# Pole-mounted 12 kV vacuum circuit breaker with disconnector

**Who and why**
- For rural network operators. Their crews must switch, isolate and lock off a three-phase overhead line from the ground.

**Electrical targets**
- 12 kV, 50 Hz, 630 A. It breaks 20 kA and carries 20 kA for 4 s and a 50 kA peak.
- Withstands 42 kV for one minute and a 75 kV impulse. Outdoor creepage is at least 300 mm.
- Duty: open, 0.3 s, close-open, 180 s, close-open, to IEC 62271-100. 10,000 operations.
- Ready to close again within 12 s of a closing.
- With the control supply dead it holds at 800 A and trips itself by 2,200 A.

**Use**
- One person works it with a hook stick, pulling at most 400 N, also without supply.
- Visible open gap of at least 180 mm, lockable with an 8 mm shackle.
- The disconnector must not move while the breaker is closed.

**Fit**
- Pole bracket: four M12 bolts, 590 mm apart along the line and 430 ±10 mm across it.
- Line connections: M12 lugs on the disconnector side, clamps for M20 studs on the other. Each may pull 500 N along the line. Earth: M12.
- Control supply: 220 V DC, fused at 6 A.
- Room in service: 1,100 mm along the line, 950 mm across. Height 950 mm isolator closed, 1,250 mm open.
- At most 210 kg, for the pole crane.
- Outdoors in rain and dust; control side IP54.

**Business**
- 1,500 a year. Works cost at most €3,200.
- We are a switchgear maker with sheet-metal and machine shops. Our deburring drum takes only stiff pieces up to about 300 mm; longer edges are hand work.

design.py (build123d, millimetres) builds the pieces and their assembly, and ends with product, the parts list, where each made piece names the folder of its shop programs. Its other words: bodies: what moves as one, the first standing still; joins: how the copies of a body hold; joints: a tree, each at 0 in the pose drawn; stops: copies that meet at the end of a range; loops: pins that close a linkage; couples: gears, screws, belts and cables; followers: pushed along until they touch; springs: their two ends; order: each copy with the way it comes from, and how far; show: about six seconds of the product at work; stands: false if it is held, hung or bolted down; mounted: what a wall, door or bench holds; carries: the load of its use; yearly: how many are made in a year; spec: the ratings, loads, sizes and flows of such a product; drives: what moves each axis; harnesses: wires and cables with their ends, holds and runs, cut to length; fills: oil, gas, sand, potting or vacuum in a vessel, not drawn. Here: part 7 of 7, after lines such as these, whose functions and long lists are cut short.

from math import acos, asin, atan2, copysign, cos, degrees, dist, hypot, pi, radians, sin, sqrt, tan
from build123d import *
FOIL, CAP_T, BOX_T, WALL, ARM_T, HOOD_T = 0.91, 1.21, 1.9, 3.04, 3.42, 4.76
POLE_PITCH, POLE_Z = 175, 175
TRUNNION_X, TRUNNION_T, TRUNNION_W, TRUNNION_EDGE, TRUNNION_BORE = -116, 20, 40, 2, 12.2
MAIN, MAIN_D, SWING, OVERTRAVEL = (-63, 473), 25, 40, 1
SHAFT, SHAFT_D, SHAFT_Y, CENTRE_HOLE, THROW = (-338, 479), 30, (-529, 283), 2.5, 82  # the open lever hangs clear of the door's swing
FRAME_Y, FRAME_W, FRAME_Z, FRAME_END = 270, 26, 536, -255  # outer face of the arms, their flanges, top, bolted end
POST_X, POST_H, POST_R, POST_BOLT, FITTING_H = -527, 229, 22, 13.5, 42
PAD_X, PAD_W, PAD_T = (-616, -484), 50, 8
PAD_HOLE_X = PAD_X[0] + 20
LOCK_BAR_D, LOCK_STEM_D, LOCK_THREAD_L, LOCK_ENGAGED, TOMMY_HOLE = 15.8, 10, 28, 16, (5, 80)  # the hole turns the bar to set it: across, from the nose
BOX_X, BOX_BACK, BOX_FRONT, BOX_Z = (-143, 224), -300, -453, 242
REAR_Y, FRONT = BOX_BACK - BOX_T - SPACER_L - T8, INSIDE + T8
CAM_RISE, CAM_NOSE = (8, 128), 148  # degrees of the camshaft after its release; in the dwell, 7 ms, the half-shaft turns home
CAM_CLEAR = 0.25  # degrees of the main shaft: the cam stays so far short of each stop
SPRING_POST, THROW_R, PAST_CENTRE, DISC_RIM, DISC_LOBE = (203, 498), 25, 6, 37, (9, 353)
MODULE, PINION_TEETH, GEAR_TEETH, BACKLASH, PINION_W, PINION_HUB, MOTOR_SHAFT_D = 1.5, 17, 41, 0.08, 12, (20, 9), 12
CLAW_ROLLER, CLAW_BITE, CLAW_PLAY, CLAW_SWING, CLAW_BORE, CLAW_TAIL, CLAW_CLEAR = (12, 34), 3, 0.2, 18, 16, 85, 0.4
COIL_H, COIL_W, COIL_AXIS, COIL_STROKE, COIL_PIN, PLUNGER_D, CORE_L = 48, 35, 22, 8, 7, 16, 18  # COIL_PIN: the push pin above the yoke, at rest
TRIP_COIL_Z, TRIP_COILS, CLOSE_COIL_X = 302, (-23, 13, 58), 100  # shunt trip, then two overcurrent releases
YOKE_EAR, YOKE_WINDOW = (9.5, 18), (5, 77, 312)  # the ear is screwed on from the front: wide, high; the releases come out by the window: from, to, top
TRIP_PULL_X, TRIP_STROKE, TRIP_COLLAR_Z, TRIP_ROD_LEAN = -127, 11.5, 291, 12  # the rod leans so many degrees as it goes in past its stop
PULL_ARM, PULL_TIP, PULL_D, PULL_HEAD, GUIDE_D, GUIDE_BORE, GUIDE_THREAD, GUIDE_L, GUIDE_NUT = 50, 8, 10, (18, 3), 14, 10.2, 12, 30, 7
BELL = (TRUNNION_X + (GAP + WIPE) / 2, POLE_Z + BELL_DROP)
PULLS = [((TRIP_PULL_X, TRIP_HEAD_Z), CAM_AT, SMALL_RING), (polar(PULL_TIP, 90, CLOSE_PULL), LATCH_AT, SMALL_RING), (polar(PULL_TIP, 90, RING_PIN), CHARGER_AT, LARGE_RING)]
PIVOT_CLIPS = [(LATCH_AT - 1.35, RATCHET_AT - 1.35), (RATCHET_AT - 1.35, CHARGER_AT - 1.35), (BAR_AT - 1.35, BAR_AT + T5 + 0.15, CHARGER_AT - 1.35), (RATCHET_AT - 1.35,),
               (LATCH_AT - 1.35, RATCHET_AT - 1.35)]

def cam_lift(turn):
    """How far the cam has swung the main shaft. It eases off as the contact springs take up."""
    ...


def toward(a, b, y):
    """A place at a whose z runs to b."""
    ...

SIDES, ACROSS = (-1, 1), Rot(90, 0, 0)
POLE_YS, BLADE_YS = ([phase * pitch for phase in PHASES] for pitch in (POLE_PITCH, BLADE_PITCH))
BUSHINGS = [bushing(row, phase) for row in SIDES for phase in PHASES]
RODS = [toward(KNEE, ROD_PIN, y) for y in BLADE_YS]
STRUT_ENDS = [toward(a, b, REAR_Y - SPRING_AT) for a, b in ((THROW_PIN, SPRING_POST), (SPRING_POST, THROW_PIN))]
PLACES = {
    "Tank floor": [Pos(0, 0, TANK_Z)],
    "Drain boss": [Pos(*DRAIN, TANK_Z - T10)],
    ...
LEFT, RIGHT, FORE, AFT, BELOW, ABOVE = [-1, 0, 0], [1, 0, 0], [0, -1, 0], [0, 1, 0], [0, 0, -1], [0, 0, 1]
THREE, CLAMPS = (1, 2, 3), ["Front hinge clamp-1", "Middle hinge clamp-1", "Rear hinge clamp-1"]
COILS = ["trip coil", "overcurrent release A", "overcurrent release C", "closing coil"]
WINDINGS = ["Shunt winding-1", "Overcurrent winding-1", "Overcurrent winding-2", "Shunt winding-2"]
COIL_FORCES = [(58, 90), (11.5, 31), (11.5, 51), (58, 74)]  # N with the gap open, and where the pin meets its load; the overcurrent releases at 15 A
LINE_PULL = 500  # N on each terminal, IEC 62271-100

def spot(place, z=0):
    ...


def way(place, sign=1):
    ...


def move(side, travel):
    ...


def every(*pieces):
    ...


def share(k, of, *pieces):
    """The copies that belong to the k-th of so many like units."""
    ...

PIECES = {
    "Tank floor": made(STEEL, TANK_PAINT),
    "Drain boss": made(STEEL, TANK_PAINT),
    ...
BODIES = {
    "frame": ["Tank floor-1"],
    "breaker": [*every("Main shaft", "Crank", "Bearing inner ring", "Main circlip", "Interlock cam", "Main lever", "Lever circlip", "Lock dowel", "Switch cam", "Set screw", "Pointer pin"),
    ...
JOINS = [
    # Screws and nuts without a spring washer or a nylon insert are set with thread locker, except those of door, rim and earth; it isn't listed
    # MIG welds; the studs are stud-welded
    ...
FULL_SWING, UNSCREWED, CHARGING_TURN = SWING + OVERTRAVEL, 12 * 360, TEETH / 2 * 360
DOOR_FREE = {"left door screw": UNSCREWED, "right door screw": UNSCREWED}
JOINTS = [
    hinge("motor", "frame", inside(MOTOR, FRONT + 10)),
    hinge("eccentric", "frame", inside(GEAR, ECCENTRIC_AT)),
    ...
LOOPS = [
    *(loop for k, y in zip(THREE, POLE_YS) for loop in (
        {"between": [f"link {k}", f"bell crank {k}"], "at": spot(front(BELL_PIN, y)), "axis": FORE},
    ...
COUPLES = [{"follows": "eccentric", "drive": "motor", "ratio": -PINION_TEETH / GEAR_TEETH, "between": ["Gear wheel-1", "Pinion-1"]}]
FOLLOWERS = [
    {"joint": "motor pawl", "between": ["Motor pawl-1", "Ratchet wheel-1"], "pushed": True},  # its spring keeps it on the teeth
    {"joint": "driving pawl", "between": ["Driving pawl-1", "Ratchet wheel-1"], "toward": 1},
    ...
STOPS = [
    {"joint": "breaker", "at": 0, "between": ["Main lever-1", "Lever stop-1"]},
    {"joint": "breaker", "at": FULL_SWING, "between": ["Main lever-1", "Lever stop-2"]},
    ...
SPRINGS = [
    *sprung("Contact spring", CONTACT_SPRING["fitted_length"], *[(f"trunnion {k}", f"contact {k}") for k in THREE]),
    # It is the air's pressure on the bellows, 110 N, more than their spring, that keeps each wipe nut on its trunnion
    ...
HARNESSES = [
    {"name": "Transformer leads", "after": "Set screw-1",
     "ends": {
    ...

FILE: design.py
# Order of assembly

def put(what, side=None, travel=40, *then, **more):
    """It comes from that side; further moves lead on outward from there."""
    route = {"path": [move(side, travel), *then]} if then else {"from": side, "travel": travel} if side else {}
    return {"put": [what] if isinstance(what, str) else what, **route, **more}


def place_of(copy):
    piece, _, number = copy.rpartition("-")
    return PLACES[piece][int(number) - 1]


def fit(names, travel=40, sign=1, then=()):
    """Puts copies along their own z, one step for each way that they come from."""
    ways = {}
    for name in names:
        ways.setdefault(tuple(round(v, 4) + 0 for v in way(place_of(name), sign)), []).append(name)
    return [put(group, list(side), travel, *then) for side, group in ways.items()]


def around(names, travel):
    """Fasteners that are brought up from the front or the back, whichever is nearer."""
    return [step for s in SIDES for step in fit([name for name in names if s * place_of(name).position.Y > 0], travel, then=[move(AFT, s * 250)])]


def under_rim(names):
    """Fasteners that are brought toward the wall that they stand before, and then up."""
    walls = [max((LEFT, RIGHT, FORE, AFT), key=lambda side: place_of(name).position.dot(Vector(*side))) for name in names]
    return [put([name for name, wall in zip(names, walls) if wall == side], BELOW, 30, move(side, 100)) for side in (LEFT, RIGHT, FORE, AFT)]


def unit(name, side, travel, *parts, then=()):
    """Builds a group aside, then puts it."""
    return [{"group": name, "steps": list(parts)}, put("@" + name, side, travel, *then)]


def bushing_steps(k):
    axis = way(BUSHINGS[k - 1])
    return unit(f"bushing {k}", axis, 350, put(f"Bushing stud-{k}"), put(f"Bushing body-{k}", RIGHT, 60),
                put(f"Bushing flange-{k}", axis, 300), put(f"Bushing jacket-{k}", axis, 280))


def pole_steps(k):
    one, two = 2 * k - 1, 2 * k
    return unit(
        f"pole {k}", BELOW, 400,
        *unit(f"interrupter {k}", None, 0,
              put(f"Fixed stem-{k}"), put(f"Getter-{k}", LEFT), put(f"End cap-{one}", RIGHT), put(f"End shield-{one}", LEFT, 60), put(f"Ceramic tube-{one}", LEFT, 80),
              put(f"Shield ring-{k}", LEFT), put(f"Vapour shield-{k}", LEFT, 90), put(f"Contact-{k}", LEFT, 60), put(f"Ceramic tube-{two}", LEFT),
              *unit(f"moving end {k}", LEFT, 100, put(f"Moving stem-{k}"), put(f"Moving contact-{k}", RIGHT), put(f"Bellows shield-{k}", LEFT, 90),
                    put(f"Bellows-{k}", LEFT, 90), *unit(f"moving cap {k}", LEFT, 70, put(f"End cap-{two}"), put(f"End shield-{two}", RIGHT)))),
        put(f"Guide bush-{k}", LEFT, 55), put(f"Terminal plate-{one}", RIGHT),
        *unit(f"stem clamp {k}", LEFT, 30, put(f"Stem clamp-{k}"), *fit([f"Pinch washer-{k}"]), *fit([f"Pinch bolt-{k}"])),
        *unit(f"spring rod {k}", LEFT, 30, put(f"Spring rod-{k}"), put(f"Stem nut-{k}", RIGHT), put(f"Stem washer-{k}", RIGHT)),
        put(f"Contact spring-{k}", LEFT, 110), put(f"Trunnion-{k}", LEFT, 50), put(f"Wipe nut-{k}", LEFT, 20),
        put(f"Foil link-{k}", BELOW, 60), *fit(share(k, 3, "Foil washer"), 5, then=[move(FORE, 70)]), *fit(share(k, 3, "Foil bolt"), 26, then=[move(BELOW, 10), move(FORE, 70)]),
        put(f"Terminal plate-{two}", LEFT), put(f"Terminal nut-{k}", FORE, 60),
        *fit(share(k, 3, "Terminal washer")), *fit(share(k, 3, "Terminal bolt", "Link bolt")),
        put(f"Bell crank-{k}", way(toward((TRUNNION_X, POLE_Z), BELL, 0)), 60), put(f"Bell pin-{k}", FORE, 120),
        put(f"Drive link-{one}", FORE), put(f"Drive link-{two}", AFT), put(f"Link pin-{one}", AFT), put(f"Link clip-{one}", LEFT, 15),
        *fit(share(k, 3, "Pole shell"), 70), *fit(share(k, 3, "Shell washer")), *fit(share(k, 3, "Shell bolt")))


def release_steps(k, side, travel, *then):
    spring = [put(f"Restraint spring-{k - 1}", ABOVE)] if k in (2, 3) else []
    return unit(COILS[k - 1], side, travel, put(f"Release bobbin-{k}"), put(WINDINGS[k - 1], in_place="wound"), put(f"Release yoke-{k}", LEFT),
                put(f"Release core-{k}", ABOVE), *unit(f"plunger {k}", BELOW, 60, put(f"Release plunger-{k}"), put(f"Push pin-{k}", ABOVE), *spring),
                put(f"Plunger clip-{k}", LEFT if k < 4 else RIGHT, 10), then=then)


def pivot_steps(k, lever, *more, travel=160, then=()):
    """A lever on its pivot shaft, between its clips, goes into the rear plate."""
    first = sum(len(clips) for clips in PIVOT_CLIPS[:k - 1])
    clips = every("Pivot clip")[first:first + len(PIVOT_CLIPS[k - 1])]
    return unit(f"pivot {k}", FORE, travel, put(lever), *more, put(f"Pivot shaft-{k}", FORE, 80), *(put(clip, LEFT, 15) for clip in clips), then=then)


def needles(kind, k, side):
    return put([f"{kind} cup-{k}", f"{kind} cage-{k}"], side)


def strut_steps(k, half):
    """An eye, its seat, and the rod or the tube."""
    return [put(f"Strut eye-{k}"), *fit([f"Strut seat-{k}"]), *fit([half])]


def ring_step(copy, ring):
    """The ring's last quarter is still straight when it is pushed through the rod."""
    return put(copy, [-round(v) for v in place_of(copy).x_axis.direction], 3 * ring[0], move(BELOW, 30), move(FORE, 180))


def trip_rod_step():
    """The rod goes aslant through spring, nut and floor, and its head is swung under the stop; its guide follows from below."""
    pivot = Pos(TRIP_PULL_X, REAR_Y, BOX_Z + (BOX_T + GUIDE_NUT) / 2)
    return put("Trip rod-1", way(Rot(TRIP_ROD_LEAN, 0, 0)), 30, move(FORE, 160), turn={"at": spot(pivot), "axis": RIGHT, "angle": TRIP_ROD_LEAN})


TANK_STEPS = [
    *unit("tank", None, 0, put("Tank floor-1"), *fit(every("Tank side")), put(every("Barrier tab"), ABOVE), *fit(every("Tank end")), put("Tank rim-1", ABOVE),
          put(every("Earth tab", "Drain boss"), BELOW), put("Base rail-1", LEFT), put("Base rail-2", RIGHT)),
    *unit("barriers", ABOVE, 400, put("Floor barrier-1"), *fit(every("Side barrier")), put(every("Phase barrier"), ABOVE, 330)),
    *fit(every("Barrier washer"), 15), *fit(every("Barrier bolt"), 15), *fit(every("Earth bolt", "Breather"), 20), put(every("Lid gasket", "Gasket stop"), ABOVE),
]
LID_STEPS = [
    *unit("lid", ABOVE, 350,
          *unit("lid weldment", None, 0, put("Hood-1"), put(every("Damper block", "Spring lug", "Tie bridge", "CT stud"), BELOW, 100),
                put(every("Damper rib", "Hood rib"), BELOW, 100), put(every("Collar", "Slant collar", "Lifting lug"), ABOVE),
                *fit(every("Bushing seat")), put("Lid front plate-1", FORE), put("Lid rear plate-1", AFT), put("Lid flange-1", BELOW), *fit(every("Bearing housing")),
                put(every("Box boss", "Wire tube", "Interlock guide", "Slide rest"), FORE), put(every("Frame bracket"), LEFT)),
          put("Hook pin-2", AFT, 20), put(every("Damper body", "Damper rod"), RIGHT, 70), put("Damper nut-1", LEFT, 55),
          put(every("Crank"), BELOW, 100), put("Main shaft-1", FORE, 560),
          *fit(every("Hub pin")[:3], 100), *fit(every("Hub pin")[3:5], 45, -1, [move(BELOW, 100)]),
          *(put([f"Bearing outer ring-{k}", f"Bearing inner ring-{k}"], side, 220) for k, side in ((1, FORE), (2, AFT))),
          *fit(every("Main circlip"), 200), *fit(every("Shaft seal"), 200, -1), put("Hook pin-1", AFT, 20), put("Opening spring-1", BELOW, 60),
          *(step for k in THREE for step in unit(f"transformer {k}", BELOW, 120, put(f"CT core-{k}"), put(f"CT winding-{k}", in_place="wound"), put(f"CT body-{k}", in_place="poured"))),
          *fit(every("CT washer")), *fit(every("CT nut")), *fit(every("Bushing seal")), *(step for k in range(1, 7) for step in bushing_steps(k)),
          *fit(every("Bushing washer"), 20), *fit(every("Bushing bolt"), 31),
          *fit(every("Spade shim"), 3, then=[move(BELOW, 100)]), *(step for k in THREE for step in pole_steps(k)),
          *(step for piece, travel in (("Spade washer", 30), ("Spade bolt", 60)) for step in fit(every(piece), travel, then=[move(ABOVE, 80), move(AFT, 550)])),
          put(every("Link pin")[1::2], AFT, 30, move(RIGHT, 40), move(BELOW, 100), move(AFT, 500)), put(every("Link clip")[1::2], LEFT, 15)),
    *around(every("Rim bolt"), 27), *under_rim(every("Rim washer")), *under_rim(every("Rim nut")),
]
DISCONNECTOR_STEPS = [
    *unit("interlock bar", LEFT, 220, put("Interlock bar-1"), put("Interlock spring-1", RIGHT, 110)), put("Interlock nut-1", RIGHT, 26, move(FORE, 60)),
    *unit("interlock slide", RIGHT, LOCK_ENGAGED + 1, put("Interlock slide-1"), put("Interlock finger-1", FORE), then=[move(FORE, 180)]),
    put("Interlock cam-1", FORE, 180), *fit(["Hub pin-6"], 50),
    *unit("disconnector frame", LEFT, 100,
          *unit("frame weldment", None, 0, put("Cross beam-1"), put(every("Gusset"), LEFT, 60), put("Beam tube-1", RIGHT), put(every("Front arm", "Rear arm"), RIGHT, 60),
                put(every("Arm plate"), RIGHT), put("Stop block-1", FORE), put("Bond boss-1", AFT)),
          put("Bar bush-1", LEFT, 30, move(FORE, 60)),
          *(step for k, side in ((1, FORE), (2, AFT)) for step in unit(f"shaft bearing {k}", side, 40, put(f"Bearing plate-{k}"), put(f"Shaft bush-{k}", side))),
          *fit(every("Bearing screw")), *fit(every("Bearing nut")),
          *(step for k in THREE for step in unit(f"post {k}", ABOVE, 40, put(f"Post core-{k}"), *fit(share(k, 3, "Post fitting"), 40, -1), put(f"Post jacket-{k}", FORE, 70))),
          *fit(every("Post washer")), *fit(every("Post bolt")), put(every("Fixed contact"), ABOVE), *fit(every("Pad bolt"))),
    *around(every("Serrated washer")[::2], 15), *around(every("Frame bolt"), 26), *around(every("Serrated washer")[1::2], 15), *around(every("Frame nut"), 15),
    # The cranks are held in line while the shaft goes through them from the front
    *(step for k in THREE for step in unit(f"switch crank {k}", ABOVE, 100, put(f"Crank hub-{k}"), put(f"Switch crank-{2 * k - 1}", FORE), put(f"Switch crank-{2 * k}", AFT))),
    put("Thrust ring-1", ABOVE, 100), *unit("switch shaft", FORE, 620, put("Switch shaft-1"), put("Lock sector-1", AFT, 620)), *fit(every("Hub pin")[7:], 50, -1),
    put("Sector guard-1", FORE, 280), *fit(every("Guard screw")), *fit(every("Bond washer")), *fit(every("Bond nut", "Bond bolt")),
    # Each clamp goes onto its stem with its bolts slack
    *(step for k, clamp, place in zip(THREE, CLAMPS, BUSHINGS) for step in unit(
        f"hinge clamp {k}", way(place), 70, put(clamp), *fit(share(k, 3, "Clamp washer")), *fit(share(k, 3, "Clamp bolt"), 60), *fit(share(k, 3, "Clamp nut")))),
    *(step for k in THREE for step in unit(f"pull rod {k}", way(RODS[0]), 400, put(f"Rod core-{k}"), *fit(share(k, 3, "Rod eye"), 50, -1), put(f"Rod jacket-{k}", FORE, 70))),
    put(every("Blade")[1::2], AFT), put(every("Blade bolt"), AFT, 65), put(every("Blade spacer"), FORE, 60), put(every("Blade")[::2], FORE, 60),
    *fit(every("Hinge spring", "Blade spring"), 50), *fit(every("Blade washer")), *fit(every("Hinge bolt"), 70), *fit(every("Hinge nut", "Blade nut")),
    put(every("Rod pin")[::2], AFT, 30, move(BELOW, 100)), put(every("Rod pin")[1::2], AFT, 30, move(ABOVE, 100)),
    put(every("Rod washer")[::2], FORE, 8, move(BELOW, 100)), put(every("Rod washer")[1::2], FORE, 8, move(ABOVE, 100)), *fit(every("Split pin"), 20),
]
MECHANISM_STEPS = [
    *unit("box", FORE, 160, put("Box shell-1"), put("Box floor-1", BELOW), *fit(every("Earth stud")[:2]), put("Lintel-1", FORE), put("Box roof-1", ABOVE),
          *fit(every("Door boss")), put("Shaft grommet-1", AFT)),
    put(every("Plate spacer", "Slot cover"), FORE, 160),
    *unit("rear plate", FORE, 170, put("Rear plate-1"), put(every("Main bush", "Lever stop", "Latch stop", "Rod stop", "Short anchor", "Long anchor", "Pillar"), FORE),
          needles("Camshaft", 1, AFT), needles("Needle", 3, FORE),
          *fit(every("Pillar screw")[:4])),
    put(every("Guide nut"), FORE, 160), put("Trip rod spring-1", FORE, 160), trip_rod_step(), put(every("Rod guide"), BELOW, 50),
    put("Closing rod-1", ABOVE, 46, move(FORE, 160)), *fit(every("Box bolt", "Wire seal")),
    *unit("main lever", FORE, 160, put("Main lever-1"), put("Lock dowel-1", FORE),
          *(step for k in (1, 2) for step in unit(f"roller {k}", FORE, 30, put(f"Roller-{k}"), needles("Needle", k, FORE), put(f"Roller pin-{k}", FORE)))),
    put("Lever circlip-1", FORE, 130),
    *pivot_steps(3, "Trip bar-1"),
    *unit("half-shaft", FORE, 160, put("Trip shaft-1"), *fit(["Trip paddle-1"]), *fit(["Paddle screw-1"]), *fit(["Paddle nut-1"])),
    put("Latch shaft-1", FORE, 160),
    {"group": "claw", "steps": [put("Trip latch-1"), put("Spring peg-2", FORE)]},
    put("@claw", FORE, 160, turn={"at": spot(PLACES["Trip latch"][0]), "axis": FORE, "angle": -CLAW_SWING - 1}), put(["Pin circlip-1", "Torsion spring-1"], FORE, 60), put("Shaft sleeve-1", FORE),
    *pivot_steps(1, "Closing latch-1", put("Spring peg-3", FORE)),
    *pivot_steps(5, "Closing lock-1", put("Spring peg-4", AFT), travel=60, then=[move(BELOW, 12), move(FORE, 100)]),
    put("Charging rod-1", ABOVE, 67, move(FORE, 160)), put("Camshaft shim-1", FORE, 160),
    *unit("camshaft", FORE, 170, put("Camshaft-1"), *fit(every("Key")), put("Closing cam-1", AFT, 50),
          *unit("ratchet", FORE, 60, put("Ratchet wheel-1"), put("Prop roller-1", AFT), put("Latch pin-1", AFT))),
    put("Camshaft shim-2", FORE),
    *pivot_steps(2, "Holding pawl-1", put("Pawl dowel-1", AFT), put("Torsion spring-2", AFT), put("Pawl sleeve-1", AFT)),
    *unit("charging lever", FORE, 160, put("Charging lever-1"), put("Pawl washer-1", AFT), put("Driving pawl-1", AFT), put(["Pawl pin-1", "Spring peg-1", "Spring peg-5", "Lever anchor-1"], AFT),
          put("Pawl spring-1", AFT)),
    *pivot_steps(4, "Eccentric-1", put("Motor pawl-1", AFT), put("Spring peg-6", AFT), put("Gear wheel-1", AFT), put(every("Gear bush", "Gear dowel"), AFT)),
    *(ring_step(copy, ring) for copy, (_, _, ring) in zip(every("Small ring", "Large ring"), PULLS)),
    put(every("Pawl spring", "Return spring")[1:], FORE, 120), put("Spring post-1", FORE),
    *unit("front plate", FORE, 100, put("Front plate-1"), needles("Camshaft", 2, FORE), needles("Needle", 4, AFT), put(every("Charger stop"), AFT),
          *release_steps(4, AFT, 50), *fit(every("Yoke screw")[6:]),
          *(put([f"Microswitch body-{k}", f"Microswitch lever-{k}"], FORE) for k in range(1, 5)), put("Relay-1", FORE), *fit(every("Auxiliary screw", "Limit screw", "Relay screw")),
          put("Terminal rail-1", FORE), *fit(every("Rail screw")), *(put(block, LEFT, 125) for block in ["End stop-2", *every("Rail terminal")[::-1], "End stop-1"]),
          *fit(every("Terminal bridge", "Shorting bridge"))),
    *fit(every("Pillar screw")[4:]),
    # Releases and motor go in last and from the front, as they are changed in service
    *(step for k in (1, 2) for step in release_steps(k, RIGHT, TRIP_COILS[2] - TRIP_COILS[k - 1] - (k - 1) * YOKE_EAR[0], move(FORE, 160))),
    *release_steps(3, FORE, 160), *fit(every("Yoke screw")[:6], 160),
    *unit("motor", FORE, 100, put(every("Motor case", "Motor shaft")), put("Pinion-1", AFT), *fit(every("Pinion pin"))), *fit(every("Motor washer")), *fit(every("Motor screw"), 70),
    put("Switch cam-1", FORE, 80), *fit(["Set screw-1"], 10), *fit(["Pointer pin-1"], 15, then=[move(FORE, 60)]),
    *unit("crank disc", FORE, 40, put("Crank disc-1"), put("Crank pin-1", FORE), put("Pin circlip-5", AFT)), *fit(every("Disc pin"), 65, -1, [move(FORE, 100)]), put("Pin circlip-2", FORE),
    # The strut goes onto its pins held together in a clamp
    *unit("strut", FORE, 60, *strut_steps(2, "Strut tube-1"), put("Strut bush-1", FORE), *fit(["Closing spring-1"], 120, -1),
          *unit("strut rod", way(STRUT_ENDS[1]), 130, *strut_steps(1, "Strut rod-1"), needles("Strut", 1, FORE))),
    put(every("Pin circlip")[2:4], FORE),
    put("Socket-1", BELOW), put("Socket nut-1", ABOVE, 18), *fit(every("Earth washer")[:2], 15), *fit(every("Earth nut")[:2], 15),
    *unit("door", FORE, 60, put("Door-1"), put("Pointer boss-1", FORE), put("Earth stud-3", AFT), *(put([f"Box leaf-{k}", f"Door leaf-{k}"], BELOW) for k in THREE), put("Door gasket-1", AFT),
          put(every("Position plate", "Rating plate"), FORE), *fit(every("Rivet")), put("Pointer spindle-1", AFT), put("Pointer-1", FORE), put("Dome nut-1", FORE),
          put("Earth washer-3", AFT), put("Earth nut-3", AFT)),
    *fit(every("Leaf screw", "Door screw")),
]
LAST_STEPS = [
    *unit("lever", FORE, 60, put("Lever hub-1"), put("Lever-1", FORE), put(every("Red disc", "Green disc"), FORE)), *fit(["Hub pin-7"], 50),
    *fit(every("Red cap", "Green cap", "Yellow cap"), 70),
]

product = {
    "name": "Outdoor pole-mounted vacuum circuit breaker 12 kV 630 A with disconnector",
    "yearly": 1500,
    "pieces": {name: piece if "bought" in piece else {"folder": name.lower().replace(" ", "_"), **piece} for name, piece in PIECES.items()},
    "bodies": BODIES,
    "joins": JOINS,
    "joints": JOINTS,
    "loops": LOOPS,
    "couples": COUPLES,
    "followers": FOLLOWERS,
    "stops": STOPS,
    "springs": SPRINGS,
    "drives": [
        {"joint": "motor", "by": ["Motor case-1", "Motor shaft-1"], "rated": 3.5, "peak": 8, "speed": 1200, "brake": False},
        *({"joint": coil, "by": [f"Release yoke-{k + 1}", f"Release plunger-{k + 1}"], "rated": rated, "peak": peak, "speed": 500, "brake": False}
          for k, (coil, (rated, peak)) in enumerate(zip(COILS, COIL_FORCES))),
    ],
    # Main circuit: 12 kV, 630 A, from each line pad through blades, bushing, foil link, interrupter and bushing to the capped stem.
    "harnesses": HARNESSES,
    "carries": [{"on": [pad], "newtons": LINE_PULL, "way": LEFT} for pad in every("Fixed contact")],
    "fills": [{"in": f"Ceramic tube-{2 * k}", "of": "vacuum", "litres": 0.35} for k in THREE],
    "stands": False,
    "mounted": every("Base rail"),
    "order": [*TANK_STEPS, *LID_STEPS, *DISCONNECTOR_STEPS, *MECHANISM_STEPS, *LAST_STEPS],
    "show": [
        # The coil frees the spring, and the cam closes the breaker
        {"move": {"closing coil": COIL_STROKE}, "seconds": 0.2},
        *({"move": {"camshaft": turn, "breaker": cam_lift(turn + 3) + CAM_CLEAR}, "seconds": 0.1, "steady": True} for turn in range(20, CAM_NOSE, 20)),
        {"move": {"camshaft": 180 - PAST_CENTRE, "closing coil": 0}, "seconds": 0.2},
        # Behind the door, the motor charges the spring again, one tooth a turn
        {"move": {"breaker": SWING + OVERTRAVEL / 2, **DOOR_FREE}, "seconds": 0.2},
        {"move": {"door": 135}, "seconds": 0.7},
        {"move": {"camshaft": 360, "motor": CHARGING_TURN * GEAR_TEETH / PINION_TEETH}, "seconds": 1.5, "steady": True},
        {"move": {"door": 0}, "seconds": 0.7},
        {"move": dict.fromkeys(DOOR_FREE, 0), "seconds": 0.2},
        # The breaker trips, which frees the disconnector. Closing and tripping take some 30 ms each, and charging 9 s
        {"move": {"trip coil": COIL_STROKE}, "seconds": 0.1},
        {"move": {"breaker": 0}, "seconds": 0.3},
        {"move": {"trip coil": 0, "disconnector": THROW}, "seconds": 1.4},
        {"move": {"disconnector": 0}, "seconds": 1.2},
    ],
    "spec": {
        "grams": 180000,
        "volts": 12000, "amps": 630, "hz": 50, "ka": 20, "bil_kv": 75, "watts_lost": 220, "cooling": "AN", "ip": "IP54",
        "size": [978, 836, 839],
        "work": [{"drive": "disconnector", "by": "arm", "out": "blade 2", "travel": 71}],
        "loads": [{"joint": "disconnector", "newton_metres": 200}, *({"on": stem, "newtons": LINE_PULL, "way": RIGHT} for stem in every("Bushing stud")[3:])],
        "mates": [*([pad, "lug M12", [PAD_HOLE_X, y, FRAME_Z + POST_H + PAD_T], ABOVE] for pad, y in zip(every("Fixed contact"), BLADE_YS)),
                  *([stem, "stud M20"] for stem in every("Bushing stud")[3:]), ["Earth bolt-1", "stud M12"], ["Terminal rail-1", "DIN rail"]],
    },
}
